**Background**

Joiners and kitchen fitters trim and round the edges of boards on site. They want a cordless edge trimmer router that one hand can guide. With the cutter at the edge, part of the base hangs in the air, so the tool tips and spoils the edge. The maker builds power tools and already sells a 12 V battery range.

**Goals**

- Stay flat with the cutter on the board's edge and up to 100 N of hand force on the tool.
- No-load speed of at least 11,500 rpm; at least 120 W at the cutter in short peaks.
- Cutters up to 35 mm across on 8 mm shanks, held at least 20 mm deep (EN 847-1).
- Bit change with one 17 mm spanner, as packed with the range, at 10 N·m.
- Depth range of at least 30 mm, with fine steps of 0.1 mm or less and a quick way across the range. The setting holds under the 100 N.
- Spindle square to the work within 0.2° under 30 N of side force at the cutter.
- Buttons and slides need no more than 25 N.

**Constraints**

- Battery: the range's 12 V pack (10.8 V nominal, 175 g). Its plug-in stem is about 42 x 42 mm and 44 mm long, with 35 mm of pack above it and three contacts 9 mm apart.
- At most 1.5 kg with battery, and at most 165 mm long, to fit the range's case.
- Fine wood dust, indoors.
- The tool must not start when a pack is fitted with the switch on.
- 50,000 a year; factory cost aim €50 without battery.
- Assembly is by hand. The line cannot select or shim parts to get alignment.

---

**What the board's edge asks for**

The cutter's axis stands on the edge, so only the base behind that axis is supported. The hand has to press well behind it. The other load cases are:

- Cutting: 30 N sideways, taken 30 mm below the collet nut.
- Hand: 100 N down.
- Bit change: 10 N·m between spanner and spindle lock.
- Drive: 120 W at 11,500 rpm (1,204 rad/s) is 0.10 N·m.

**Where the hand, motor and pack go**

| Choice | Option | Result |
|---|---|---|
| Layout | Round base, hand round the motor | Hand force lies on the edge line, with no lever against tipping |
| | Long base, pack lying behind the column | 39 + 43 to the column's back + 79 pack + 10 contacts = 171 mm; too long |
| | **Long base, upright grip with the pack in its top** | Grip axis 43 mm or more behind the spindle; 146 mm long |
| Depth guide | Two columns | No swing, but a second ground column and two more bushes |
| | **One column with a keyway** | Cheaper; about 0.3 mm of swing before clamping |
| Drive | Small fast motor and gear | Adds gears, a shaft and bearings |
| | **Rotor on the spindle** | Larger motor, fewest parts |

The cost aim settles the last two. The base is 140 x 78 mm, with 101 mm of it behind the spindle. Its opening is 39.7 mm at the narrowest, for 35 mm cutters. The grip leans 18° forward.

**Keeping the spindle square**

A 14 mm steel column stands 36 mm behind the spindle and 14 mm to the far side. It is pressed into the base and drawn onto the socket's floor by an M6 screw. Two bronze bushes span 29.5 mm; their 0.04 mm play allows 0.04/29.5 = 0.08°.

At the highest setting 42 mm of column is free. With the hand 160 mm above the base, the moment is 30 x 160 + 100 x 30 = 7,800 N·mm. The slope is 7,800 x 42/(210,000 x 1,470) = 0.06°. That makes 0.14° and leaves 0.06° for machining errors, the moulded sole's flatness and the flex of base and spindle, which are still to be added up.

One cast aluminium carrier holds the bushes, lower bearing, motor and lock, so alignment comes from machined seats and not from the line. Zinc would cast as well, but the base's 3.5 mm top plate alone would gain about 110 g. That is about half of the 225 g in hand, before the ribs and the carrier.

**Setting and holding depth**

An M12 x 1 screw moves the head 1 mm a turn. Its thumbwheel has 14 flutes, so one flute is 0.07 mm. A brass half nut engages the screw from one side; pressing a button 2 mm frees it, and the head slides by hand. Travel is 35 mm. The keyway's end stops it at the top and the depth screw's collar at the bottom.

The M6 wing screw does two jobs. Its 4.97 mm dog point runs in the 5 mm keyway and stops the head turning, and its tip clamps on the keyway's floor. With 1 N·m at the wings it presses with 1/(0.2 x 0.006) = 830 N. Friction at the tip and the two bushes opposite then holds 2 x 0.12 x 830 = 200 N.

**Motor and spindle on one shaft**

The motor has six coils, a four-pole rotor and a 22 mm stack. The estimate is 6.8 mN·m/A, so 13,000 rpm takes 0.0068 x 1,361 = 9.3 V of the pack's 10.8 V. At 17 A the torque is 0.116 N·m, with about 150 W expected at the shaft.

The lower bearing is a 6902 and the upper a 696, 55 mm apart. The cutting load puts 30 x 108/55 = 59 N on the lower one. The upper ring slides under a 15 N wave spring, which takes up play and heat growth.

A fan on the spindle draws air through the grip, over the heat sink and through the stator. The controller needs no rotor sensor, which saves parts and wires. The slide switch carries only a signal, so the controller can refuse to start when a pack goes in with the switch on.

**One spanner, one hand on the lock**

The collet is 22.5 mm long and a shank goes in 25.5 mm. For a bit change, the user pulls the grip on the nose 2.5 mm. A steel plate's tooth then enters one of four notches in a collar on the spindle. At about 8 mm radius the tooth carries 10,000/7.95 = 1,260 N. Its 4.5 x 2 mm section sees 140 MPa in shear, so plate and collar are hardened.

**Pieces and processes at 50,000 a year**

| Pieces | Material | Process and what it asks |
|---|---|---|
| Base, carrier, end shield | Aluminium A380 | Die cast, seats machined; draft, stock in the seats |
| Housing halves, nose cover, sole, lock grip, release button, wing knob, fan | PA6-GF30 | Injection moulded; even walls, draft |
| Grip skins | TPE | Moulded over the halves; 1.2 mm thick |
| Thumbwheel; switch slider; gauge lens | PA6; acetal; PC | Injection moulded |
| Insulators, contact block | PA6-GF30 V0 | Injection moulded, two of them round their metal contacts |
| Column, spindle, collet | 42CrMo4 | Turned and ground; reliefs and lead-ins |
| Lock collar | 42CrMo4 | Metal injection moulded, hardened, bore ground |
| Depth screw | C10C | Cold headed, turned |
| Clamp screw, collet nut | 23MnB4 | Cold headed, hardened |
| Half nut; balance bushes | Brass C360 | Sawn and milled; turned |
| Lock plate; keeper | C45; DC01 | Stamped |
| Motor terminals; contact blades | Copper; brass C260 | Stamped, tinned |
| Stator and rotor cores | M270-35A | Stamped 0.35 mm sheets, stacked |
| Magnets; coils | NdFeB; copper | Pressed and sintered; needle wound |
| Heat sink; thermal pad | 6063-T6; silicone | Sawn extrusion; die cut |
| Controller board | FR4 | Etched and populated |

Bearings, bushes, clips, shim washers, standard screws, wave springs, switch and battery are bought; the coil springs are wound to size.

**Building it by hand**

1. Press and screw the column into the base, keyway to the far side. Fit the depth screw, then the sole.
2. Fit bushes, lower bearing, lock plate and keeper to the carrier.
3. Build the armature and balance it by drilling its two brass bushes. Press it into the lower bearing.
4. Lower the wound stator over it and screw down the end shield.
5. Fit half nut, button, nose cover and lock grip.
6. Solder all six leads to the board and put it in the near housing half. Seat the contacts and solder the battery's leads to them. Put the half on the carrier, solder the motor's leads to their terminals, and close the far half.
7. Slide the head onto the column with the release held in. Fit clamp screw, collet and battery.

**Check against the brief**

| Target | Verdict |
|---|---|
| Flat at the edge, 100 N | Met for a push straight down on the grip, which acts 43 mm or more inside the edge. At the grip's top, a push that leans over about 11° forward (43.5/222) or 10° sideways (39/222) tips the tool. Holding the 30 N cutting load there by hand alone, with 100 N down, leans the push 17° (30/100), so the grip must sit lower and the base be wider |
| 11,500 rpm | To be tested; designed for 13,000 |
| 120 W | To be tested; about 150 W estimated |
| 35 mm cutters | Met; 39.7 mm opening |
| 8 mm shank, 20 mm deep | Met; 25.5 mm, 22.5 mm of it in the collet |
| One 17 mm spanner, 10 N·m | Spanner size met; lock strength to be tested |
| 30 mm range, 0.1 mm steps, quick move | Met; 35 mm, 0.07 mm a flute, half nut |
| Holds 100 N | To be tested; about 200 N worked out |
| Square within 0.2° | Not shown; 0.14° before machining errors, sole and flex, to be added up and then tested |
| 25 N controls | To be tested; springs to be wound for 13 to 19 N at the release and 7 to 11 N at the lock; switch 6 N |
| Given battery | Met on the sizes given: 42 x 42 mm stem, 44 mm long, blades 9 mm apart; latches and contacts to be checked against the range's drawing |
| 1.5 kg | Met; 1.275 kg rated |
| 165 mm | Met; 146 mm at every depth |
| Dust | To be tested; bearings and switch are sealed |
| No start when a pack is fitted | To be tested in the controller |
| No selecting or shimming for alignment | Met in the building order, which has no such step; whether the machined seats alone keep the 0.2° hangs on the sum still to be done |
| €50 | Not costed; served by the single column, direct drive, sensorless control and one-piece carrier |

One more weak spot I don't accept: the finger barriers travel with the head, so their gap over the base is 4 mm at the lowest setting and 39 mm at the highest, where a finger can reach the turning cutter. Before release, the base needs a guard that keeps fingers from the cutter at every setting. This need is missed, and a plain wall under the head doesn't cure it. Between the base and the carrier's underside around the spindle there is 16.5 mm at the lowest setting and 51.5 mm at the highest. The barriers stand only at the sides, so at the front a finger gets in even at the lowest setting. A wall on the base and barriers on the head, each 16.5 mm high at most, would still leave 51.5 - 2 x 16.5 = 18.5 mm open, enough for a finger. Still to be worked out is a guard that grows with the head's travel, lets the spanner in and the chips out, and keeps the cutter in sight. The model doesn't have this guard yet.

Of the lesser weak spots I accept the first and the last; the other two stay open:
- The single lock tooth puts about 1.1 kN on the lower bearing at each bit change, half its static rating of about 2.2 kN.
- No fuse in the tool guards the plus lead between pack and board. A fork on the contact block holds it clear. The buyer has yet to say whether the pack's protection cuts off a short there; if it doesn't, a fuse must go in at the plus blade.
- The motor's leads pass about 2 mm from the column at the deepest setting, to be checked on the first build; if one can touch it, the housing needs a rib between them.
- Those leads are soldered, so changing a board needs an iron.

design.py (build123d, millimetres) builds the pieces and their assembly, and ends with product, the parts list, where each made piece names the folder of its shop programs. Its other words: bodies: what moves as one, the first standing still; joins: how the copies of a body hold; joints: a tree, each at 0 in the pose drawn; after: joints that move first; holds_by: the pair that keeps a setting, or hand, or load; flexible: thin and springy; stops: copies that meet at the end of a range; couples: gears, screws, belts and cables; springs: their two ends; order: each copy with the way it comes from, and how far; show: about six seconds of the product at work; comes_out: pulls right out; in_place: wound, tied or threaded where it sits; carries: the load of its use; yearly: how many are made in a year; spec: the ratings, loads, sizes and flows of such a product; harnesses: wires and cables with their ends, holds and runs, cut to length. Part 1 of 3:

FILE: design.py
"""Cordless offset edge router, 12 V. The origin lies on the floor, on the spindle's axis."""
import math
from functools import cache
from itertools import accumulate

from build123d import *


# Base and sole
BASE_BACK, BASE_R, BASE_CORNER, OPENING_D = -101, 39, 3, 40
SOLE_T, BASE_TOP, BASE_CHAMFER = 6, 12.5, 1.8
SOLE_FLOOR, SOLE_POCKET, BASE_CEILING, BASE_RIBS = 2.5, 1.2, 9, (-75, -52)
SOLE_SCREWS = [(x, y) for x in (-90, -35.5, -9.5) for y in (-29, 29)]
FINGER_PAD, PAD_DEPTH = [(-88, 41), (-83, 16.5), (-58.5, 16.5), (-53, 41)], 1.6
PAD_RIB_X, PAD_RIB_PITCH, PAD_RIBS = -71, 3, 8

# Depth setting
COLUMN_AT, COLUMN_D = (-36, 14), 14
COLUMN_FOOT, COLUMN_TOP, COLUMN_THREAD_L, KEYWAY_W, KEYWAY_DEPTH = 7, 84, 12.5, 5, 2.5
SOCKET_D, SOCKET_FOOT, BUSH_D, BUSH_L = 13.98, 1.5, 16, 10
SCREW_AT, SCREW_D, SCREW_PITCH, SCREW_TOP = (-33.5, -14), 12, 1, 82
SCREW_COLLAR_D, SCREW_COLLAR_TOP, THREAD_FOOT = 13.5, 29, 30.5
SCREW_FOOT, KNURL_D, JOURNAL_D, JOURNAL_BORE, GUIDE_BORE = 1.5, 11, 7.9, 8, 12.2
CLIP_Z, CLIP_T, CLIP_GROOVE_D, CLIP_GROOVE_W, WAVE_SPRING, SHIM = 2.9, 0.7, 6, 0.8, (9, 12), (8, 14, 0.3)
WHEEL_D, WHEEL_Z, WHEEL_H, WHEEL_FLUTES = 26, 13, 14, 14
RISE, RELEASE = 11, 2
NUT_Z, NUT_W, NUT_H, NUT_R, NUT_ENDS = 62, 20, 8, 3.5, (-10.5, 10)
NUT_RELIEF_D, PEG_X, PEG_D, PEG_L = 12.8, 7, 3, 3
TUNNEL = (NUT_W + 0.2, NUT_H + 0.15, NUT_R - 0.2)
TUNNEL_END, SPRING_SEAT, SPRING_BORE = SCREW_AT[1] + NUT_ENDS[1] + RELEASE, 5, 6.5
NUT_SPRING, NUT_SPRING_L = (6, 0.7), SPRING_SEAT - SCREW_AT[1] - NUT_ENDS[1]  # outside and wire, fitted length
BUTTON = [(-13.5, -7), (16.5, -7), (15, 7), (-10, 7)]
CLAMP_Z, CLAMP_FACE, CLAMP_D, CLAMP_THREAD_L = 58.5, 35, 6, 10.5
CLAMP_L, CLAMP_HEAD, DOG_D, DOG_L = 19, (10, 3), KEYWAY_W - 0.03, 7.5  # the clamp screw's dog point is the head's key and upper stop

# Carrier
TRAY_BOTTOM, TRAY_RIM, TRAY_SIDE, TRAY_FRONT = 43.5, 48, 55, -48.5
DECK_Z, DECK_TOP, FRAME_TOP, FRAME_Y = 53, 57, 73, 26
FRAME_FOOT, FRAME_HEAD = (-51, -13.5), (-46.3, -16)
BARRIER, BARRIER_Y = [(-10, DECK_Z), (-9, 40.5), (4.5, 40.5), (11, DECK_Z)], (22.5, 25.5)
SLIDEWAY_Z, LIP_D, PLATE_SCREWS, TAP_DEPTH = 64.5, 24, [(10.6, -16), (10.6, 16)], 7.5
LUG, LUG_BORE, LUG_T, LUG_FACE, SPOT_D = (-22.3, 78.8), 6.6, 6, 2.1, 11.5
FEET, FOOT_Z, FOOT_H, FOOT_SEAT = [(-58, -19), (-58, 19)], TRAY_SIDE + 0.2, 13, 51.5  # where the housing is screwed down
BAFFLE_X, BAFFLE_Z, AIR_OUTLETS = -20.8, 88.6, [(18.5, 25.5, -4.3, 4.3), (15.2, 19.8, -17.3, -13), (15.2, 19.8, 13, 17.3)]
COVER_SCREWS = [(18.9, -8.5), (18.9, 8.5)]
DROP = DECK_Z - SCREW_COLLAR_TOP
KEYWAY_ENDS = CLAMP_Z - DROP - 1, CLAMP_Z + RISE

# Spindle, collet and motor
LOWER_BEARING, LOWER_Z, UPPER_BEARING, UPPER_Z = (15, 28, 7), 54.5, (6, 15, 5), 110.5  # 6902 and 696, sealed, clearance C3
BEARING_SEAT, UPPER_SEAT, RING_FIT = LOWER_BEARING[1] - 0.02, UPPER_BEARING[1] + 0.01, 0.005  # N7 in the carrier, H7 in the shield, k5 on the spindle
SHAFT_RING, BORE_RING, PRELOAD_SPRING = (14.3, 18.7, 1), (23.6, 29.4, 1.2), (11.5, 14.6, 1.2)  # DIN 471 15 and DIN 472 28 in their grooves
NOSE_Z, NOSE_D, NOSE_PITCH, SHOULDER_Z = 39, 14, 1, 50.5  # M14 x 1
SHANK_D, CONE_D, CONE_TAPER, CHUCK_D, CHUCK_TOP = 8, 11.4, 1 / 10, 9.5, 59.5  # 8 mm router shank, clamped 20 deep or more (EN 847-1)
COLLET_NUT_Z, COLLET_NUT_H, COLLET_NUT_AF = 35, 12, 17  # 17 mm spanner
NUT_LIP_D, NUT_LIP_T, UNDERCUT_D, UNDERCUT_W = 10.2, 1.6, 14.3, 2
NUT_THREAD_L = COLLET_NUT_H - NUT_LIP_T - UNDERCUT_W
COLLET_Z, COLLET_TOP, SLIT_W, SLIT_L = 34, 56.5, 0.6, 19.5
COLLAR_Z, COLLAR_BORE, COLLAR_D, COLLAR_H, NOTCHES = LOWER_Z + LOWER_BEARING[2], 10, 18, 10, 4
FAN_Z, FAN_BORE, FAN_D, FAN_H, FAN_BLADES = COLLAR_Z + COLLAR_H, 9.4, 30, 6.5, 11
CORE_Z, CORE_L, ROTOR_BORE, ROTOR_D, AIR_GAP = 83.5, 22, 8, 18, 0.4
MAGNET, MAGNET_R, BALANCE_D, BALANCE_H = (1.5, 9.6), 6.1, 15, 4
STATOR_D, SLOT_R, SLOT_FLAT, TOOTH_W, SHOE_R, SHOE_W = 36, 15.9, 14.9, 3.6, 10.3, 7.4
INSULATOR_T, END_TURN, COIL_W = 0.8, 3.6, (10, 12)  # the coils leave a lane of 1.7 for the winding needle
MOTOR_SCREWS, EAR_W, EAR_SLOT, STATOR_SEAT, LIP_H = [(0, -18.7), (0, 18.7)], 5.4, 6, STATOR_D - 0.02, 2.5
POST, SHIELD_FOOT = (7.5, 15.6, 22), [(6.5, 15.9), (6.5, 18.8), (1.3, 21.4), (-1.3, 21.4), (-6.5, 18.8), (-6.5, 15.9)]
SHIELD_SEAT, BRIDGE_Z, BRIDGE_T, HUB_D = 108, 111.8, 2.5, 19.6
CORE_TOP, SPINDLE_TOP, POCKET_TOP = CORE_Z + CORE_L, UPPER_Z + UPPER_BEARING[2] + 0.5, UPPER_Z + UPPER_BEARING[2] + PRELOAD_SPRING[2]
PRESS, ROTOR_PRESS = 0.03, 0.015
SPINDLE_SEATS = [(LOWER_BEARING[0] + RING_FIT, COLLAR_Z), (COLLAR_BORE, FAN_Z), (FAN_BORE, CORE_Z - BALANCE_H), (ROTOR_BORE, UPPER_Z),
                 (UPPER_BEARING[0] + RING_FIT, SPINDLE_TOP)]  # diameter, upper end

# Spindle lock and nose cover
LOCK_T, LOCK_W, LOCK_REST, LOCK_BACK, LOCK_TAB, LOCK_STROKE = 2, 25, -19.9, -15.5, 16.5, 2.5
LOCK_BEND_R, LOCK_SCREW_Z, LOCK_SCREW_D, LOCK_TAB_TOP, LOCK_EAR, LOCK_SPRING_Y = 3, 79.8, 2, 82.2, -16.5, 17.5
TOOTH = (-9.4, 4.5)  # tip and width
WINDOW_HALF = [(10, 4, 3), (5, 9.6, 3), (-7.5, 9.6, 3), (-11.7, 5, 1), (-11.7, TOOTH[1] / 2, 0.5), (TOOTH[0], TOOTH[1] / 2, 0.5)]  # x, y, radius
LOCK_WINDOW = WINDOW_HALF + [(x, -y, r) for x, y, r in WINDOW_HALF[::-1]]
RETURN_SPRING, LOCK_SPRING_L = (4, 0.4), 0.2 - POST[0] - LOCK_EAR  # outside and wire, fitted length
KEEPER_T, KEEPER_Z, KEEPER_BORE = 1.5, SLIDEWAY_Z + LOCK_T + 0.2, 21
KEEPER_HALF = [(13.8, 19.3, 3), (7.5, 19.3, 3), (7.5, 15.1, 0.5), (-14.2, 15.1, 2)]  # x, y, radius
KEEPER_OUTLINE = KEEPER_HALF + [(x, -y, r) for x, y, r in KEEPER_HALF[::-1]]
COVER_NOSE, COVER_HALF, COVER_R, COVER_WALL, LEDGE_W, LEDGE_TOP = 23.5, 26.3, 25, 2, 6, 62
COVER_EDGE = [(-13.8, DECK_TOP), (-15.7, FRAME_TOP), (-15.9, 84), (-13, 86), (3, 87.7), (40, 87.7)]
BAND_BACK, BAND_Z, BAND_STEP, BAND_TOP = -5, 73, 76.3, 84.7

# Housing. Each row is a point of the seam and the point where that side turns flat: x, z, x, z.
HALF_W, WALL, SKIN_T, GROOVE_DEPTH = 25, 2.8, 1.2, 0.4
BACK = [(-89.5, 36, -77, 36), (-89.5, 52, -77, 52), (-89, 70, -77, 70), (-89, 87, -78, 87), (-92.5, 102, -82, 104),
        (-101, 116, -90, 119), (-106.5, 130, -94, 133), (-104.5, 146, -92, 146), (-97.5, 167, -84, 164),
        (-89.5, 187, -74, 183), (-79, 203.5, -64, 199), (-67.5, 219, -53, 214), (-59, 241, -45, 236)]
FRONT = [(-11.5, 228, -34, 234), (-18, 207, -41, 213), (-25, 186, -47, 192), (-31.5, 166, -52, 172), (-37, 149, -55, 154),
         (-39.5, 136, -57, 137), (-36.5, 127, -52, 122), (-28, 124, -35, 114.5), (-14, 124, -18, 114), (1, 124, -7, 114),
         (14, 121.5, -3, 113), (20.7, 113, -1.5, 110), (21.7, 98, -1, 98), (21.7, 84, -1, 84), (21.7, 60, -1, 60), (21.7, 36, -1, 36)]
CROWN_RISE, BACK_CROWN, FRONT_CROWN = (0, 0.55, 0.96, 1), (0, 0.06, 0.58, 1), (0, 0.05, 0.45, 1)
FOOT = [(-110, 25), (-110, 48.5), (-79.8, 48.5), (-76.8, 55.2), (-50.8, 55.2), (-46.6, 73.2), (-16.4, 73.2), (-16.4, 84.3),
        (-13.2, 86.5), (3, 88.2), (40, 88.2), (40, 25)]
SKIN = [(-20, 185.5), (-83.5, 171), (-87, 168), (-96, 135.5), (-94, 128.5), (-85.5, 111), (-78.5, 91.5), (-45.5, 113),
        (5.5, 114), (4.8, 96), (1, 93.5), (-42.5, 83.5), (-47.3, 66), (35, 66), (35, 140)]
GROOVES = [[(-24, 177.5), (-74, 166), (-86.5, 130.5), (-72.5, 100), (-50, 111.5), (-30, 130)],
           [(-26, 169.5), (-65, 160), (-78.3, 126), (-70, 107.5), (-52, 116.5), (-33, 133)],
           [(-28, 163.5), (-55.5, 157), (-69.7, 117.5), (-66.5, 114.5), (-52, 124.5), (-34, 139)]]
NAME_PANEL = [(-29.5, 88.5), (-1.5, 96), (-1.5, 102), (-29.5, 102)]
UPPER_VENTS, UPPER_VENT_H = [(-85, 183.5), (-88.3, 175), (-91.5, 166.5)], 3.4
SIDE_VENTS, VENT_W = [(-78, 61.5, 68, 78), (-72.6, 60.5, 67.5, 80), (-67.2, 59, 66.5, 82)], 2.4  # x, foot, top, end of its flute
REAR_VENTS, REAR_VENT_Z = (4, 8.5, 13), (60, 67)
BOSSES = [(-81, 84), (-98, 131), (-75, 196), (-45.5, 154.5), (-22.5, 115)]
BOSS_D, PILOT_D, LEAD_IN, REGISTER, WELL_FLOOR = 6.4, 2.3, (3.2, 5.5), 1.5, 2.5
LOCATING = BOSSES[-1], LUG  # the two beside the motor
BOSS_REACH = [(at, REGISTER) for at in BOSSES] + [(LUG, LUG_FACE + REGISTER)]

# Grip: across it, along it from the battery's mouth, and out from the seam
LEAN, MOUTH_AT = 18, (-43.5, 0, 211)
GRIP = Plane(MOUTH_AT, x_dir=Vector(1, 0, 0).rotate(Axis.Y, LEAN), z_dir=(0, -1, 0))
SOCKET = Plane(MOUTH_AT, x_dir=GRIP.x_dir, z_dir=GRIP.y_dir)
MOUTH = [(-45, 0), (1, 0), (12, 12.5), (45, 13.5), (45, 50), (-45, 50)]
PACK, PACK_H = (-25, -11, 2, 25.5), 35  # back, flat from, flat to, front
STEM_L, STEM_INSET, LATCH_U = 44, 4.2, -9
SWITCH_AT, WINDOW, SWITCH_STROKE = (-6, -72), (18.5, 22.5), 4
GAUGE_AT, GAUGE, LAMPS = (-28, -41), (6, 17), (-6, -2, 2, 6)
LABEL = [(-22.5, -32), (-11.5, -32), (-11.5, -40.8), (-22.5, -47.3)]
BLOCK_V, BLOCK_U, BLOCK, BLADE_Y, BLADE = -2.5, -49, (12, 44, 3), (-9, 0, 9), (6, 1)
BLADE_EYE, BLADE_ANCHOR, BLADE_EYE_D = (0, -2.5), (0, BLOCK[2] / 2), 2
BOARD = [(-31, -31), (-22, -31), (-22, -45.5), (-11, -45.5), (-11, -59), (21, -59), (21, -74), (27, -80), (27, -122.5), (-5, -122.5),
         (-23, -102), (-23, -86), (-31, -81)]
BOARD_H, BOARD_T, SINK_SCREWS, BOARD_SCREW = 5.4, 1.6, [(10, -80.5), (10, -116)], (-26, -76)
BOARD_FACE = BOARD_H + BOARD_T
SINK_AT, SINK, FIN_H, THERMAL_PAD_T = (10, -98.25), (23, 44, 3), 10, 0.5
BATTERY_PADS, PHASE_PADS = [(1.5, -62.5), (7.5, -60.9), (18.3, -73.8)], [(24.3, y) for y in (-91.5, -100.5, -109.5)]

# Wiring. The motor's leads U, V and W fan out from the eyes of its terminals, between column and depth screw, to their pads.
TERMINAL_AT, TERMINAL_Y = (-21.8, 100), (5.4, 0, -5.4)  # x and z of the eyes
TERMINAL, TERMINAL_ENDS, TERMINAL_EYE_D, ANCHOR_D, FORK = (4.2, 0.8), (-2.2, 9.5), 2, 1.5, (1.5, 2)
SHELF, SHELF_Z, APRON_T = (-23, -18.2, 8.8), (103.8, 106.8), 1.1  # back, face toward the core, half width
SHELF_HALF = [(SHELF[0], SHELF[2]), (-12.6, SHELF[2]), (-16.2, 2.5)]  # it runs into the walls of two coils
TERMINAL_ANCHOR = (0, sum(SHELF_Z) / 2 - TERMINAL_AT[1])
FORK_Z, CROSSOVER_Z = TERMINAL_AT[1] + TERMINAL_ENDS[1] - FORK[1] / 2, (CORE_TOP + INSULATOR_T + END_TURN + BRIDGE_Z) / 2
LEAD_D, LEAD_Y, LEAD_ANGLES, LEAD_KNEES = 3, 3.5, (149, 165, 181), (9, 16, 16)  # past its knee a lead runs parallel to the seam
TRAP_W, TRAP_H = LEAD_D - 0.1, 3  # a slot that grips a lead, and its height over the lead's middle
COMB_R, COMB_T, RETAINER_R, RETAINER_Y = 21, 1.3, 24.5, LEAD_Y + LEAD_D / 2 + 0.5
PAD_HOLE_D = 2.15, 0.85  # in the board, for leads of 1.5 and 0.25 mm2
PLUS_TRAP, PLUS_TRAP_SIZE = Pos(-9.3, 1.5) * Rot(0, 0, 35), (6.4, 2.5)  # on the contact block

LOW = (Align.CENTER, Align.CENTER, Align.MIN)
OUTWARD, DOWN = Rot(-90, 0, 0), Rot(180, 0, 0)


def raised(plane, sketch, depth, draft=0.0):
    """A sketch raised from a plane, or sunk under it; it narrows by the draft."""
    solid = Solid.extrude(sketch.face(), (0, 0, depth))
    if draft:
        solid = solid.draft([f for f in solid.faces() if abs(f.normal_at().Z) < 0.5], Plane.XY, math.copysign(draft, depth))
    return plane.location * solid


def prism(plane, points, depth, draft=0.0):
    with BuildSketch(mode=Mode.PRIVATE) as s:
        Polygon(*points, align=None)
    return raised(plane, s.sketch, depth, draft)


def span(x0, x1, y0, y1):
    return [(x0, y0), (x1, y0), (x1, y1), (x0, y1)]


def around(at, w, h):
    return span(at[0] - w / 2, at[0] + w / 2, at[1] - h / 2, at[1] + h / 2)


def post(plane, at, d, depth, draft=0.0):
    """A round boss or hole raised from a plane; it narrows by the draft."""
    foot = Plane(plane.from_local_coords(at), z_dir=plane.z_dir * math.copysign(1, depth))
    if not draft:
        return Solid.make_cylinder(d / 2, abs(depth), foot)
    return Solid.make_cone(d / 2, d / 2 - abs(depth) * math.tan(math.radians(draft)), abs(depth), foot)


def turned(profile):
    with BuildPart(mode=Mode.PRIVATE) as p:
        with BuildSketch(Plane.XZ):
            Polygon(*profile, align=None)
        revolve(axis=Axis.Z)
    return p.part


def tapped(d, pitch, depth):
    """A blind thread under z = 0, drilled two pitches deeper."""
    core, end = (d - pitch) / 2, -depth - 2 * pitch
    return turned([(0, 0), (d / 2, 0), (d / 2, -depth), (core, -depth), (core, end), (0, end - 0.6 * core)])


def level(z):
    return Plane.XY.offset(z)


def side(out):
    return Plane.XZ.offset(out)


def bezier(poles, t):
    return sum(math.comb(3, k) * t ** k * (1 - t) ** (3 - k) * pole for k, pole in enumerate(poles))


def contour(inset, t):
    """The housing's outline between the seam (t = 0) and the flat side (t = 1), an inset under its surface."""
    edges, y = [], -(HALF_W - inset) * bezier(CROWN_RISE, t)
    for rows, crown in ((BACK, BACK_CROWN), (FRONT, FRONT_CROWN)):
        seam = [Vector(x, y, z) for x, z, _, _ in rows]
        steps = [0, *accumulate((b - a).length for a, b in zip(seam, seam[1:]))]
        line = Edge.make_spline(seam, parameters=steps)
        seam = [p + line.tangent_at(p).rotate(Axis.Y, 90) * inset for p in seam]
        edges.append(Edge.make_spline([p + (Vector(r[2], y, r[3]) - p) * bezier(crown, t) for p, r in zip(seam, rows)], parameters=steps))
    back, front = edges
    return Wire([back, Edge.make_line(back @ 1, front @ 0), front, Edge.make_line(front @ 1, back @ 0)])


@cache
def form(inset=0.0):
    return Solid.make_loft([contour(inset, k / 7) for k in range(8)])


def crowned(back, flat_from, flat_to, front, half):
    """A section of the housing: flat sides, crowned to the back and, if it goes on past the flats, to the front."""
    with BuildSketch(mode=Mode.PRIVATE) as s:
        with BuildLine():
            Bezier([(back + (flat_from - back) * f, half * g) for f, g in zip(BACK_CROWN, CROWN_RISE)])
            Line((flat_from, half), (flat_to, half))
            Bezier([(front + (flat_to - front) * f, half * g) for f, g in zip(FRONT_CROWN, CROWN_RISE)])
            mirror(about=Plane.XZ)
        make_face()
    return s.sketch


def stem_section(play=0.0):
    inset = STEM_INSET - play
    return crowned(PACK[0] + inset, PACK[1] + 1, PACK[2], PACK[3] - inset, HALF_W - inset)


def base_outline(inset=0.0):
    with BuildSketch(mode=Mode.PRIVATE) as s:
        Circle(BASE_R - inset)
        Polygon(*span(BASE_BACK + inset, 0, inset - BASE_R, BASE_R - inset), align=None)
        fillet(s.vertices().group_by(Axis.X)[0], BASE_CORNER)
    return s.sketch


@cache
def base_casting():
    with BuildPart() as p:
        with BuildSketch(level(SOLE_T)):
            add(base_outline())
        extrude(amount=BASE_TOP - SOLE_T, taper=2)
        chamfer(p.edges().group_by(Axis.Z)[-1], BASE_CHAMFER)
        with BuildSketch(level(SOLE_T)):  # cored from below
            add(base_outline(3.5))
        extrude(amount=BASE_CEILING - SOLE_T, taper=5, mode=Mode.SUBTRACT)
        ceiling, rib_h = level(BASE_CEILING), SOLE_T - BASE_CEILING
        add([prism(ceiling, around((x, 0), 3, 2 * BASE_R - 4), rib_h, 5) for x in BASE_RIBS])
        add(prism(ceiling, span(BASE_BACK + 2, -OPENING_D / 2, -1.5, 1.5), rib_h, 5))
        add([post(ceiling, at, 9, rib_h, 5) for at in SOLE_SCREWS])
        add([post(ceiling, (0, 0), OPENING_D + 7, rib_h, 5), post(ceiling, SCREW_AT, 17, rib_h, 5)])
        add([post(ceiling, COLUMN_AT, 24, rib_h, 5), post(level(SOLE_T), COLUMN_AT, 20, SOCKET_FOOT - SOLE_T, 3)])
        add(post(level(SOCKET_FOOT), COLUMN_AT, 13.6, 3.6, 45), mode=Mode.SUBTRACT)  # for an ISO 10642 M6 head
        top = level(BASE_TOP)
        add(post(top, (0, 0), OPENING_D + 0.4, SOLE_T - BASE_TOP, 3), mode=Mode.SUBTRACT)
        add(post(top, COLUMN_AT, COLUMN_D - 0.6, COLUMN_FOOT + 0.4 - BASE_TOP, 2), mode=Mode.SUBTRACT)
        add(post(top, SCREW_AT, JOURNAL_BORE - 0.6, SOLE_T - BASE_TOP, 2), mode=Mode.SUBTRACT)
        for way in (-1, 1):
            add(prism(top, [(x, way * y) for x, y in FINGER_PAD], -PAD_DEPTH, 30), mode=Mode.SUBTRACT)
            ribs = [(PAD_RIB_X + (k - (PAD_RIBS - 1) / 2) * PAD_RIB_PITCH, way * 28) for k in range(PAD_RIBS)]
            add([prism(top.offset(-PAD_DEPTH), around(at, 2, 18), 0.8, 30) for at in ribs])
    return p.part


def make_base():
    with BuildPart() as p:
        add(base_casting())
        with Locations(level(BASE_TOP)):
            with Locations(COLUMN_AT):
                CounterSinkHole(SOCKET_D / 2, SOCKET_D / 2 + 0.4, BASE_TOP - COLUMN_FOOT, counter_sink_angle=90)
                Hole(3.3)
            with Locations(SCREW_AT):
                Hole(JOURNAL_BORE / 2)
            with Locations(*SOLE_SCREWS):
                Hole(2)
    return p.part


def make_sole():
    with BuildPart() as p:
        add(raised(level(SOLE_T), base_outline(), -SOLE_T, 1.5))
        chamfer(p.edges().group_by(Axis.Z)[0], 0.6)
        add(raised(level(SOLE_T), base_outline(2.4), SOLE_FLOOR - SOLE_T, 1.5), mode=Mode.SUBTRACT)  # cored from above
        floor, rib_h = level(SOLE_FLOOR), SOLE_T - SOLE_FLOOR
        add([prism(floor, around((x, 0), 1.8, 2 * BASE_R - 3), rib_h, 1.5) for x in BASE_RIBS])
        add(prism(floor, span(BASE_BACK + 1.5, -OPENING_D / 2, -0.9, 0.9), rib_h, 1.5))
        add([post(floor, at, 10, rib_h, 1.5) for at in SOLE_SCREWS] + [post(floor, (0, 0), OPENING_D + 4.6, rib_h, 1.5)])
        add(post(Plane.XY, (0, 0), OPENING_D, SOLE_T, 1.5), mode=Mode.SUBTRACT)
        add([post(floor, at, d, SOLE_POCKET - SOLE_FLOOR, 10) for at, d in ((COLUMN_AT, 21), (SCREW_AT, 11))], mode=Mode.SUBTRACT)
        with Locations([Location((*at, 0), (180, 0, 0)) for at in SOLE_SCREWS]):
            CounterSinkHole(2.25, 4.8, counter_sink_angle=90)
    return p.part


def make_column():
    with BuildPart() as p:
        Cylinder(COLUMN_D / 2, COLUMN_TOP - COLUMN_FOOT, align=LOW)
        chamfer(p.edges().filter_by(GeomType.CIRCLE), 0.5)
        add(DOWN * tapped(6, 1, COLUMN_THREAD_L), mode=Mode.SUBTRACT)
        with BuildSketch(side(KEYWAY_DEPTH - COLUMN_D / 2)):  # on the far side
            SlotCenterPoint((0, sum(KEYWAY_ENDS) / 2 - COLUMN_FOOT), (0, KEYWAY_ENDS[1] - COLUMN_FOOT), KEYWAY_W)
        extrude(amount=-KEYWAY_DEPTH, mode=Mode.SUBTRACT)
    return p.part


def depth_screw_profile(thread_d=SCREW_D):
    r, collar, knurl, journal = thread_d / 2, SCREW_COLLAR_D / 2, KNURL_D / 2, JOURNAL_D / 2
    blank = (SCREW_D - 0.65 * SCREW_PITCH) / 2
    return [(0, SCREW_FOOT), (journal - 0.2, SCREW_FOOT), (journal, SCREW_FOOT + 0.2), (journal, BASE_TOP), (knurl - 0.3, BASE_TOP),
            (knurl, BASE_TOP + 0.5), (knurl, WHEEL_Z + WHEEL_H), (collar, WHEEL_Z + WHEEL_H), (collar, SCREW_COLLAR_TOP),
            (blank, SCREW_COLLAR_TOP), (blank, THREAD_FOOT), (r, THREAD_FOOT + 0.1), (r, SCREW_TOP - 0.8), (SCREW_D / 2 - 0.8, SCREW_TOP), (0, SCREW_TOP)]


def make_depth_screw():
    with BuildPart() as p:
        add(turned(depth_screw_profile()))
        add(turned(span(CLIP_GROOVE_D / 2, JOURNAL_D, CLIP_Z, CLIP_Z + CLIP_GROOVE_W)), mode=Mode.SUBTRACT)
    return p.part


def make_thumbwheel():
    r = WHEEL_D / 2
    with BuildPart() as p:
        add(turned([(0, 0), (r, 0), (r - 0.25, WHEEL_H - 1.2), (r - 1.8, WHEEL_H), (0, WHEEL_H)]))
        add(turned([(7.7, 0), (r - 2.8, 0), (r - 3.2, WHEEL_H - 2.2), (8, WHEEL_H - 2.2)]), mode=Mode.SUBTRACT)
        with PolarLocations(r + 1.2, WHEEL_FLUTES):
            Cone(2.1, 2.35, WHEEL_H, align=LOW, mode=Mode.SUBTRACT)
        Hole(KNURL_D / 2)
    return p.part


def nose_outline(inset, back):
    """The plan of the nose cover and of what follows its curve."""
    with BuildSketch(mode=Mode.PRIVATE) as s:
        Polygon(*span(back, COVER_NOSE - inset, inset - COVER_HALF, COVER_HALF - inset), align=None)
        fillet(s.vertices().group_by(Axis.X)[-1], COVER_R - inset)
    return s.sketch


def ledge_outline(inset, back):
    with BuildSketch(mode=Mode.PRIVATE) as s:
        add(nose_outline(inset - LEDGE_W, back))
        for way in (-1, 1):
            corner = [(-14, COVER_HALF - inset), (-6, COVER_HALF + LEDGE_W + 1 - inset), (back - 1, 40), (back - 1, COVER_HALF - inset)]
            Polygon(*[(x, way * y) for x, y in corner], align=None, mode=Mode.SUBTRACT)
    return s.sketch


def tunnel_plane(y):
    return Plane((SCREW_AT[0], y, NUT_Z), x_dir=(1, 0, 0), z_dir=(0, -1, 0))


@cache
def button_recess():
    """The recess of the release button, with the half nut's tunnel and the spring's pocket as cast."""
    with BuildSketch(mode=Mode.PRIVATE) as recess:
        Polygon(*BUTTON, align=None)
        offset(amount=0.4)
    with BuildSketch(mode=Mode.PRIVATE) as tunnel:
        RectangleRounded(TUNNEL[0] - 0.4, TUNNEL[1] - 0.4, TUNNEL[2])
    pocket = post(tunnel_plane(TUNNEL_END - 1), (0, 0), SPRING_BORE - 0.3, TUNNEL_END - SPRING_SEAT - 0.6, 2)
    return raised(tunnel_plane(-FRAME_Y - 1), recess.sketch, -RELEASE - 2.8, 2) + raised(tunnel_plane(-FRAME_Y), tunnel.sketch, 0.4 - FRAME_Y - TUNNEL_END, 1.2) + pocket


def clamp_core():
    """The clamp screw's hole as cast."""
    return post(side(-CLAMP_FACE - 20), (COLUMN_AT[0], CLAMP_Z), 5.4, 20 + CLAMP_THREAD_L, 1.5)


def tray(*steps):
    """The carrier's tray, which follows the housing's foot, through steps of height and inset."""
    back, _, flat, _ = BACK[0]
    with BuildPart(mode=Mode.PRIVATE) as p:
        for z, inset in steps:
            with BuildSketch(level(z)):
                with BuildLine():
                    half, front = HALF_W + 0.2 - inset, TRAY_FRONT - inset
                    Bezier([(back + inset + (flat - back - inset) * f, half * g) for f, g in zip(BACK_CROWN, CROWN_RISE)])
                    mirror(about=Plane.XZ)
                    Polyline((flat, half), (front, half), (front, -half), (flat, -half))
                make_face()
        loft(ruled=True)
    return p.part


@cache
def carrier_casting():
    deck, frame_h, guide = level(DECK_Z), FRAME_TOP - DECK_Z, LOCK_W / 2 - 0.1
    with BuildPart() as p:
        add(tray((TRAY_BOTTOM, 1.6), (TRAY_BOTTOM + 1.5, 0.3), (DECK_Z, 0), (TRAY_SIDE, 0.1)))
        add(prism(side(-30), [(-100, TRAY_RIM), (-79.7, TRAY_RIM), (-76, TRAY_SIDE + 1), (-100, TRAY_SIDE + 1)], 60), mode=Mode.SUBTRACT)
        add(tray((TRAY_BOTTOM + 3, 3.1), (TRAY_SIDE + 1, 2.6)), mode=Mode.SUBTRACT)
        add(prism(deck, span(FRAME_FOOT[0] + 0.5, FRAME_FOOT[1] - 1, -HALF_W + 1, HALF_W - 1), 3, 2))
        with BuildSketch(deck):
            add(ledge_outline(0.8, -15))
        extrude(amount=DECK_TOP - DECK_Z, taper=2)
        add(prism(level(DECK_TOP), span(COVER_NOSE + LEDGE_W - 1.2, 40, -10, 10), DECK_Z - DECK_TOP, 1), mode=Mode.SUBTRACT)  # flat for the gate
        for way, thick in ((-1, 6), (1, 4)):
            with BuildSketch(deck):
                Polygon(*span(*FRAME_FOOT, way * FRAME_Y, way * (FRAME_Y - thick)), align=None)
            with BuildSketch(level(FRAME_TOP)):
                Polygon(*span(*FRAME_HEAD, way * (FRAME_Y - 0.5), way * (FRAME_Y - thick + 0.5)), align=None)
            loft(ruled=True)
            with BuildSketch(deck):
                Polygon(*span(BARRIER[0][0], BARRIER[3][0], way * BARRIER_Y[0], way * BARRIER_Y[1]), align=None)
            with BuildSketch(level(BARRIER[1][1])):
                Polygon(*span(BARRIER[1][0], BARRIER[2][0], way * (BARRIER_Y[0] + 0.4), way * (BARRIER_Y[1] - 0.6)), align=None)
            loft(ruled=True)
        # Tunnel, guide tower, clamp boss, lug and the housing's two pads
        add(prism(deck, span(SCREW_AT[0] - 13, SCREW_AT[0] + 13, -22, 0.5), 16, 1.5))
        add(prism(deck, span(SCREW_AT[0] - 5.5, SCREW_AT[0] + 8.5, -1, 7), 14.5, 1.5))
        add([post(deck, COLUMN_AT, 23, frame_h, 1.5), post(deck, COLUMN_AT, 23, TRAY_BOTTOM - DECK_Z, 2)])
        add([prism(deck, span(COLUMN_AT[0] - w, COLUMN_AT[0] + w, *y), h, 1.5) for w, y, h in ((5.5, (23, CLAMP_FACE), 11), (9.9, (17, 24), frame_h - 0.5))])
        bevel = [(LUG[0] + 7, LUG[1]), (LUG[0] + 7, LUG[1] + 7), (LUG[0], LUG[1] + 7)]
        add(prism(deck, around((LUG[0], 0), 12.4, LUG_T), LUG[1] + 5.5 - DECK_Z, 1.5) - prism(side(-LUG_T), bevel, 2 * LUG_T))
        floor = level(TRAY_BOTTOM + 2)
        add(prism(floor, span(BACK[0][0] + 4, TRAY_FRONT - 1.5, -1.3, 1.3), 5, 2))
        add(prism(floor, around((FEET[0][0], 0), 2.8, 2 * FEET[1][1]), 7, 2))
        add([post(floor, at, 10.6, FOOT_Z - TRAY_BOTTOM - 2, 2) for at in FEET])
        add([post(level(TRAY_BOTTOM), at, 6.8, FOOT_SEAT - TRAY_BOTTOM, 3) for at in FEET], mode=Mode.SUBTRACT)
        add(prism(deck, span(BAFFLE_X - 1.2, BAFFLE_X + 1.2, -22, 23.5), frame_h, 1.5))  # parts the fan's outlet from its inlet
        # Bearing boss, the motor's posts, the lock plate's guides and the cradles of its springs
        add(post(deck, (0, 0), 35.4, SLIDEWAY_Z - DECK_Z, 1.5))
        guide_h, stop, half = KEEPER_Z - DECK_Z, LOCK_EAR + LOCK_STROKE - 0.3, POST[0]
        for way in (-1, 1):
            add(prism(deck, span(-half, half, way * POST[1], way * POST[2]), CORE_Z + LIP_H - DECK_Z, 1))
            add([prism(deck, span(*x, way * guide, way * (guide + 3.1)), guide_h, 1.5) for x in ((stop, -half), (half, 13.5))])
            add(prism(deck, span(stop + 0.6, 1 - half, way * (LOCK_SPRING_Y + 2), way * (POST[2] - 0.1)), guide_h, 1.5))
            add(prism(deck, span(-half - 3, 1 - half, way * 14, way * (LOCK_SPRING_Y + 3)), SLIDEWAY_Z - 1.2 - DECK_Z, 1.5))
            add(prism(deck, span(half - 1, PLATE_SCREWS[0][0], way * 14, way * (PLATE_SCREWS[1][1] + 3.4)), guide_h, 1.5))
        add([post(deck, at, 7, guide_h, 1.5) for at in PLATE_SCREWS])
        add(post(level(CORE_Z + LIP_H), (0, 0), STATOR_D + 1, 0.4 - LIP_H, 30), mode=Mode.SUBTRACT)
        add([prism(level(DECK_TOP), span(*w), DECK_Z - DECK_TOP, 5) for w in AIR_OUTLETS], mode=Mode.SUBTRACT)
        add([post(level(SLIDEWAY_Z), (0, 0), LOWER_BEARING[1] + more, depth, draft) for more, depth, draft in ((0.6, -1.2, 30), (-0.5, LOWER_Z + 0.4 - SLIDEWAY_Z, 1.5))], mode=Mode.SUBTRACT)
        add(post(level(LOWER_Z + 1), (0, 0), LIP_D, DECK_Z - LOWER_Z - 1, 5), mode=Mode.SUBTRACT)
        add([post(level(z), COLUMN_AT, BUSH_D + 0.8, depth, 30) for z, depth in ((FRAME_TOP, -1.5), (TRAY_BOTTOM, 1.5))], mode=Mode.SUBTRACT)
        add([post(level(FRAME_TOP), COLUMN_AT, BUSH_D - 0.5, -frame_h, 1.2), post(level(TRAY_BOTTOM), COLUMN_AT, BUSH_D - 0.6, DECK_Z - TRAY_BOTTOM, 2)], mode=Mode.SUBTRACT)
        add([button_recess(), clamp_core()], mode=Mode.SUBTRACT)
    return p.part


def stator_seat(z, depth):
    """The recess that centres the stator, and the slot for its ears."""
    return [post(level(z), (0, 0), STATOR_SEAT, depth), prism(level(z), around((0, 0), EAR_SLOT, 2 * POST[2]), depth)]


def make_carrier():
    with BuildPart() as p:
        add(carrier_casting())
        add([post(level(LOWER_Z), (0, 0), BEARING_SEAT, SLIDEWAY_Z - LOWER_Z), post(level(COLLAR_Z), (0, 0), BORE_RING[1], BORE_RING[2] + 0.1)], mode=Mode.SUBTRACT)
        add(stator_seat(CORE_Z, LIP_H), mode=Mode.SUBTRACT)
        add([Pos(*at, z) * tapped(3, 0.5, TAP_DEPTH) for places, z in ((PLATE_SCREWS, KEEPER_Z), (MOTOR_SCREWS, CORE_Z)) for at in places], mode=Mode.SUBTRACT)
        for places, d in (([COLUMN_AT], BUSH_D), ([SCREW_AT], GUIDE_BORE), (COVER_SCREWS + FEET, 3.4)):
            with Locations(*places):
                Hole(d / 2, 100)
        with BuildSketch(tunnel_plane(TUNNEL_END)):
            RectangleRounded(*TUNNEL)
        extrude(amount=FRAME_Y, mode=Mode.SUBTRACT)
        add(post(tunnel_plane(SPRING_SEAT), (0, 0), SPRING_BORE, 10), mode=Mode.SUBTRACT)
        add([post(side(-LUG_T), LUG, LUG_BORE, 2 * LUG_T), *[post(side(way * LUG_FACE), LUG, SPOT_D, way * 2) for way in (-1, 1)]], mode=Mode.SUBTRACT)
        add([post(side(-CLAMP_FACE), (COLUMN_AT[0], CLAMP_Z), d, depth) for d, depth in ((CLAMP_D, CLAMP_THREAD_L), (KEYWAY_W, CLAMP_FACE - COLUMN_AT[1]))], mode=Mode.SUBTRACT)
    return p.part


def make_half_nut():
    with BuildPart() as p:
        with BuildSketch(side(-NUT_ENDS[1])):
            RectangleRounded(NUT_W, NUT_H, NUT_R)
        extrude(amount=NUT_ENDS[1] - NUT_ENDS[0])
        Hole(SCREW_D / 2)
        with Locations((0, -RELEASE)):
            Hole(NUT_RELIEF_D / 2)
        add([post(side(-NUT_ENDS[0]), (x, 0), PEG_D, -PEG_L - 0.4) for x in (-PEG_X, PEG_X)], mode=Mode.SUBTRACT)
    return p.part


def make_release_button():
    with BuildPart() as p:
        with BuildSketch():
            Polygon(*BUTTON, align=None)
            fillet(vertices(), 1)
        extrude(amount=2, taper=3)
        add([prism(level(2), span(-9.5 + 0.25 * y, 13.5 - 0.1 * y, y - 1, y + 1), 0.7, 30) for y in (-3.6, 0, 3.6)])
        add([post(Plane.XY, (x, 0), PEG_D - 0.15, -PEG_L) for x in (-PEG_X, PEG_X)])
        chamfer(p.edges().group_by(Axis.Z)[0], 0.4)
    return p.part


def clamp_screw_profile(thread_d=CLAMP_D, dog_d=DOG_D):
    corner, dog_top = CLAMP_HEAD[0] / math.sqrt(3) + 0.1, DOG_L - CLAMP_L
    return [(0, -CLAMP_L), (DOG_D / 2 - 0.3, -CLAMP_L), (dog_d / 2, 0.3 + (dog_d - DOG_D) / 2 - CLAMP_L), (dog_d / 2, dog_top), (thread_d / 2, dog_top + 0.1),
            (thread_d / 2, 0), (corner, 0), (corner, CLAMP_HEAD[1]), (0, CLAMP_HEAD[1])]


def make_clamp_screw():
    with BuildPart() as p:
        with BuildSketch():
            RegularPolygon(CLAMP_HEAD[0] / 2, 6, major_radius=False)
        extrude(amount=CLAMP_L, both=True)
        add(turned(clamp_screw_profile()), mode=Mode.INTERSECT)
    return p.part


def make_wing_knob():
    with BuildPart() as p:
        add(turned([(0, -1.5), (7.6, -1.5), (7.4, 4.3), (6.6, 5), (0, 5)]))
        with BuildSketch(level(-1.5)):
            SlotOverall(28, 3.6)
        extrude(amount=9, taper=2)
        fillet(p.edges().group_by(Axis.Z)[-1], 1)
        add(make_clamp_screw(), mode=Mode.SUBTRACT)
    return p.part


def shaft_profile(stock=0.0):
    """The spindle from its nose up, each seat with a lead-in. The fan's seat is knurled, the others are ground."""
    points, z = [], SHOULDER_Z + 0.4 + stock
    for d, top in SPINDLE_SEATS:
        more = 0 if d == FAN_BORE else stock
        points += [(d / 2 + more, z), (d / 2 + more, top - 3 * (0.2 + more)), (d / 2 - 0.2, top)]
        z = top
    return points


def cone_r(z):
    return (CONE_D - (z - NOSE_Z) * CONE_TAPER) / 2


CONE_END = NOSE_Z + (CONE_D - CHUCK_D) / CONE_TAPER


def nose_profile():
    r, relief = NOSE_D / 2, NOSE_D / 2 - 0.7
    return [(r - 0.7, NOSE_Z), (r, NOSE_Z + 0.7), (r, SHOULDER_Z - 2), (relief, SHOULDER_Z - 2), (relief, SHOULDER_Z), (LOWER_BEARING[0] / 2 - 0.4, SHOULDER_Z)]


def make_spindle():
    with BuildPart() as p:
        add(turned([(0, NOSE_Z), *nose_profile(), *shaft_profile(), (0, SPINDLE_TOP)]))
        add(turned([(0, NOSE_Z), (CONE_D / 2, NOSE_Z), (CHUCK_D / 2, CONE_END), (CHUCK_D / 2, CHUCK_TOP), (0, CHUCK_TOP + 0.3 * CHUCK_D)]), mode=Mode.SUBTRACT)
        add(turned(span(SHAFT_RING[0] / 2, SHAFT_RING[1] / 2, LOWER_Z - SHAFT_RING[2] - 0.1, LOWER_Z)), mode=Mode.SUBTRACT)
    return p.part


def collet_profile(stock=0.0):
    """Bead, the neck that the nut's lip runs in, and cone."""
    neck, head_z = NUT_LIP_D / 2 - 0.1, COLLET_NUT_Z + NUT_LIP_T
    return [(neck, COLLET_Z), (neck + 0.4, COLLET_Z + 0.6), (neck + 0.4, COLLET_NUT_Z - 0.2), (neck, COLLET_NUT_Z - 0.2), (neck, head_z),
            (cone_r(head_z) + stock, head_z), (cone_r(COLLET_TOP) + stock, COLLET_TOP)]


def make_collet():
    """Slit from both ends in turn, so that it closes along its whole length."""
    with BuildPart() as p:
        add(turned([(SHANK_D / 2, COLLET_Z), *collet_profile(), (SHANK_D / 2, COLLET_TOP)]))
        for z, angle in ((COLLET_Z, 0), (COLLET_TOP - SLIT_L, 45)):
            with Locations((0, 0, z)), PolarLocations(0, 2, start_angle=angle, angular_range=180):
                Box(2 * CONE_D, SLIT_W, SLIT_L, align=LOW, mode=Mode.SUBTRACT)
    return p.part


def collet_nut_outside():
    flat, corner = COLLET_NUT_AF / 2, COLLET_NUT_AF / 2 / math.cos(math.pi / 6)
    return [(flat - 0.8, 0), (flat, 0.8), (flat, 3.5), (corner, 4.5), (corner, COLLET_NUT_H)]


def make_collet_nut():
    with BuildPart() as p:
        with BuildSketch():
            RegularPolygon(COLLET_NUT_AF / 2, 6, major_radius=False)
        extrude(amount=COLLET_NUT_H)
        add(turned([(0, 0), *[(r + 0.01, z) for r, z in collet_nut_outside()], (0, COLLET_NUT_H)]), mode=Mode.INTERSECT)
        with Locations((0, 0, COLLET_NUT_H)):
            CounterBoreHole(NUT_LIP_D / 2, NOSE_D / 2, COLLET_NUT_H - NUT_LIP_T)
        add(post(level(NUT_LIP_T), (0, 0), UNDERCUT_D, UNDERCUT_W), mode=Mode.SUBTRACT)
    return p.part


def make_lock_collar(stock=0.0):
    with BuildPart() as p:
        add([post(level(2.5), (0, 0), COLLAR_D, -2.5, 1), post(level(2.5), (0, 0), COLLAR_D, COLLAR_H - 2.5, 0.7)])
        with Locations((0, 0, 2.5)), PolarLocations(COLLAR_D / 2, NOTCHES):
            add(prism(level(COLLAR_H - 2.5), around((0, 0), 5.2, TOOTH[1] + 1), 2.5 - COLLAR_H, 1), mode=Mode.SUBTRACT)
        Hole((COLLAR_BORE - PRESS) / 2 - stock)
    return p.part


def make_keeper():
    with BuildPart() as p:
        add(rounded(KEEPER_OUTLINE))
        extrude(amount=KEEPER_T)
        Hole(KEEPER_BORE / 2)
        with Locations(*PLATE_SCREWS):
            Hole(1.7)
    return p.part


def lock_plate_outline(end):
    """Corners (x, y, radius), from the tab's end round one spring's ear and peg to the back, and on round the other."""
    w, y, front = LOCK_W / 2, LOCK_SPRING_Y, LOCK_TAB - LOCK_BEND_R - 0.8
    half = [(end, -4, 1), (front, -4, 0.7), (front, -w, 1), (LOCK_EAR, -w, 0.3), (LOCK_EAR, 1.2 - y, 0), (LOCK_EAR + 4, 1.2 - y, 0.6), (LOCK_EAR + 4, -1.2 - y, 0.6),
            (LOCK_EAR, -1.2 - y, 0), (LOCK_EAR, -2.1 - y, 0), (LOCK_REST, -2.1 - y, 1), (LOCK_REST, -7, 1), (LOCK_BACK, -4, 1)]
    return half + [(x, -y, r) for x, y, r in half[::-1]]


def rounded(corners):
    with BuildSketch(mode=Mode.PRIVATE) as s:
        Polygon(*[c[:2] for c in corners], align=None)
        for x, y, r in corners:
            if r:
                fillet(s.vertices().sort_by_distance((x, y, 0))[0], r)
    return s.sketch


def make_lock_plate():
    bend, top = LOCK_TAB - LOCK_BEND_R, LOCK_TAB_TOP - SLIDEWAY_Z
    with BuildPart() as p:
        with BuildSketch():
            add(rounded(lock_plate_outline(bend + 2)))
            add(rounded(LOCK_WINDOW), mode=Mode.SUBTRACT)
            split(bisect_by=Plane.YZ.offset(bend), keep=Keep.BOTTOM)
        extrude(amount=LOCK_T)
        revolve(p.faces().sort_by(Axis.X)[-1], Axis((bend, 0, LOCK_T + LOCK_BEND_R), (0, -1, 0)), 90)
        extrude(p.faces().sort_by(Axis.Z)[-1], amount=top - LOCK_T - LOCK_BEND_R)
        fillet(p.edges().group_by(Axis.Z)[-1].filter_by(Axis.X), 1)
        add(post(Plane.YZ.offset(LOCK_TAB), (0, LOCK_SCREW_Z - SLIDEWAY_Z), LOCK_SCREW_D, LOCK_T), mode=Mode.SUBTRACT)
    return p.part


def lock_screw_hole():
    seat = Plane.YZ.offset(LOCK_TAB + LOCK_T + 3)
    return post(seat, (0, LOCK_SCREW_Z), LOCK_SCREW_D + 0.3, -4) + post(seat, (0, LOCK_SCREW_Z), 4.6, 40)


def make_lock_grip():
    top, height = level(BAND_TOP), BAND_Z - BAND_TOP
    with BuildPart() as p:
        add(raised(top, nose_outline(0, BAND_BACK - 2), height, 1))
        with BuildSketch(level(BAND_Z)):
            add(nose_outline(COVER_WALL, BAND_BACK - 4))
        extrude(amount=-height, taper=1, mode=Mode.SUBTRACT)
        add(prism(top, span(LOCK_TAB + LOCK_T, COVER_NOSE - 1, -4.5, 4.5), BAND_STEP - BAND_TOP, 0.6))
        for way in (-1, 1):
            add([prism(top, around((x, way * (COVER_HALF - 0.4)), 1.6, 2.2), height + 1, 1.5) for x in (-2.5, 0.7, 3.9)])
        outline = [(BAND_BACK + 0.3, BAND_Z), (6, BAND_Z), (9, BAND_STEP), (30, BAND_STEP), (30, BAND_TOP), (BAND_BACK, BAND_TOP)]
        add(prism(side(-30), outline, 60), mode=Mode.INTERSECT)
        add(lock_screw_hole(), mode=Mode.SUBTRACT)
    return p.part


def cover_window():
    low, step, top = BAND_Z - 0.25, BAND_STEP - 0.25, BAND_TOP + 0.25
    half = [(21, step), (21.3, low), (30, low), (30, top)]
    return prism(Plane.YZ.offset(BAND_BACK - 0.25), half + [(-y, z) for y, z in half[::-1]], 60)

def make_nose_cover():
    ceiling = level(LEDGE_TOP - COVER_WALL)
    with BuildPart() as p:
        with BuildSketch(level(DECK_TOP)):
            add(ledge_outline(0, -20))
        extrude(amount=LEDGE_TOP - DECK_TOP, taper=3)
        chamfer(p.edges().group_by(Axis.Z)[-1], 0.8)
        add(raised(ceiling, nose_outline(-0.3, -20), 30, 0.7))
        add(raised(level(DECK_TOP), ledge_outline(COVER_WALL, -22), LEDGE_TOP - COVER_WALL - DECK_TOP, 3), mode=Mode.SUBTRACT)
        add(raised(ceiling.offset(30), nose_outline(COVER_WALL - 0.3, -22), -30, 0.7), mode=Mode.SUBTRACT)
        add([post(ceiling, at, 5.8, depth, 1) for at in COVER_SCREWS for depth in (6.6, COVER_WALL + DECK_TOP - LEDGE_TOP)])
        add([post(level(DECK_TOP), at, PILOT_D, 9.6) for at in COVER_SCREWS], mode=Mode.SUBTRACT)
        add(prism(side(-40), [*COVER_EDGE, (40, DECK_TOP)], 80), mode=Mode.INTERSECT)
        add(cover_window(), mode=Mode.SUBTRACT)
    return p.part


def make_fan():
    with BuildPart() as p:
        add([post(Plane.XY, (0, 0), FAN_D, 1.4, 1), post(Plane.XY, (0, 0), FAN_BORE + 4.6, FAN_H, 1)])
        with PolarLocations(0, FAN_BLADES):
            add(prism(level(1.4), span(8.5, FAN_D / 2 - 0.2, -0.6, 0.6), FAN_H - 1.4, 1))
        Hole(FAN_BORE / 2 - 0.04)
    return p.part


def make_rotor_core():
    with BuildPart() as p:
        with BuildSketch():
            Circle(ROTOR_D / 2)
            Circle((ROTOR_BORE - ROTOR_PRESS) / 2, mode=Mode.SUBTRACT)
            with PolarLocations(MAGNET_R, 4):
                Rectangle(MAGNET[0] + 0.1, MAGNET[1] + 0.2, mode=Mode.SUBTRACT)
        extrude(amount=CORE_L)
    return p.part


def make_magnet():
    with BuildPart() as p:
        Box(*MAGNET, CORE_L - 0.4, align=LOW)
        chamfer(p.edges().filter_by(Axis.Z), 0.2)
    return p.part


def make_balance_bush():
    return make_ring(ROTOR_BORE - ROTOR_PRESS, BALANCE_D, BALANCE_H)


def stator_slots():
    """The six slots and the bore."""
    with BuildSketch(mode=Mode.PRIVATE) as s:
        Circle(SLOT_R)
        RegularPolygon(SLOT_FLAT, 6, major_radius=False, mode=Mode.INTERSECT)
        with PolarLocations(0, 6, start_angle=30):
            Polygon(*span(8, SLOT_R, -TOOTH_W / 2, TOOTH_W / 2), align=None, mode=Mode.SUBTRACT)
            Polygon(*span(8, SHOE_R, -SHOE_W / 2, SHOE_W / 2), align=None, mode=Mode.SUBTRACT)
        Circle(ROTOR_D / 2 + AIR_GAP)
    return s.sketch


def make_stator_core():
    with BuildPart() as p:
        with BuildSketch():
            Circle(STATOR_D / 2)
            SlotCenterPoint((0, 0), MOTOR_SCREWS[1], EAR_W)
            add(stator_slots(), mode=Mode.SUBTRACT)
        extrude(amount=CORE_L)
        with Locations(*MOTOR_SCREWS):
            Hole(1.65)
    return p.part


def make_end_insulator():
    with BuildPart() as p:
        with BuildSketch():
            Circle(SLOT_R + 1)
            RegularPolygon(SLOT_FLAT + INSULATOR_T, 6, major_radius=False, mode=Mode.INTERSECT)
            add(stator_slots(), mode=Mode.SUBTRACT)
        extrude(amount=INSULATOR_T)
        with PolarLocations(0, 6, start_angle=30):
            add([prism(level(INSULATOR_T), span(r, r + INSULATOR_T, -w, w), END_TURN - 0.6, 0.6) for r, w in ((SHOE_R - INSULATOR_T, 3.4), (SLOT_FLAT, 4.5))])
    return p.part


def terminal_outline():
    """Corners (x, y, radius) about the lead's eye; the fork at the top takes four ends of the winding."""
    w, (foot, top) = TERMINAL[0] / 2, TERMINAL_ENDS
    half = [(w, foot, 1), (w, top, 0.4), (FORK[0] / 2, top, 0.4), (FORK[0] / 2, top - FORK[1], 0.5)]
    return half + [(-x, y, r) for x, y, r in half[::-1]]


def make_motor_terminal():
    with BuildPart() as p:
        add(rounded(terminal_outline()))
        extrude(amount=TERMINAL[1])
        Hole(TERMINAL_EYE_D / 2)
        with Locations(TERMINAL_ANCHOR):
            Hole(ANCHOR_D / 2)
    return p.part


def set_terminals():
    """The terminals as they stand in the upper insulator, which is moulded through their anchor holes."""
    terminal = make_motor_terminal()
    return [Plane.YZ.offset(TERMINAL_AT[0]).location * Pos(y, TERMINAL_AT[1]) * terminal for y in TERMINAL_Y]


def make_terminal_insulator():
    """The upper end insulator: a shelf carries the terminals, and an apron keeps the leads' tips off the core."""
    top, (back, face, w) = level(CORE_TOP), SHELF
    with BuildPart() as p:
        add(prism(top, SHELF_HALF + [(x, -y) for x, y in SHELF_HALF[::-1]], SHELF_Z[1] - CORE_TOP, 1))
        add(prism(top, span(back, face, -w, w), SHELF_Z[0] - CORE_TOP, 0.6))
        add(prism(top, span(face - APRON_T, face, -w, w), TERMINAL_AT[1] + TERMINAL_ENDS[0] - 1 - CORE_TOP, 0.6))
        add(top.location * make_end_insulator())
        add(set_terminals(), mode=Mode.SUBTRACT)
    return p.part


def make_coil():
    eye = CORE_L + 2 * INSULATOR_T
    with BuildPart() as p:
        for r, width in zip((SHOE_R + 0.03, SLOT_FLAT - 0.03), COIL_W):
            with BuildSketch(level(r)):
                RectangleRounded(width, eye + 2 * END_TURN, END_TURN)
        loft(ruled=True)
        Box(TOOTH_W, eye, 40, mode=Mode.SUBTRACT)
        Cylinder(SLOT_R - 0.1, 40, rotation=(90, 0, 0), mode=Mode.INTERSECT)
    return p.part


def shield_notches():
    """Room for the heads of the motor's screws."""
    return [prism(level(BRIDGE_Z + BRIDGE_T), around((x, y + math.copysign(1.6, y)), 6.6, 10), SHIELD_SEAT - BRIDGE_Z - BRIDGE_T, 3) for x, y in MOTOR_SCREWS]
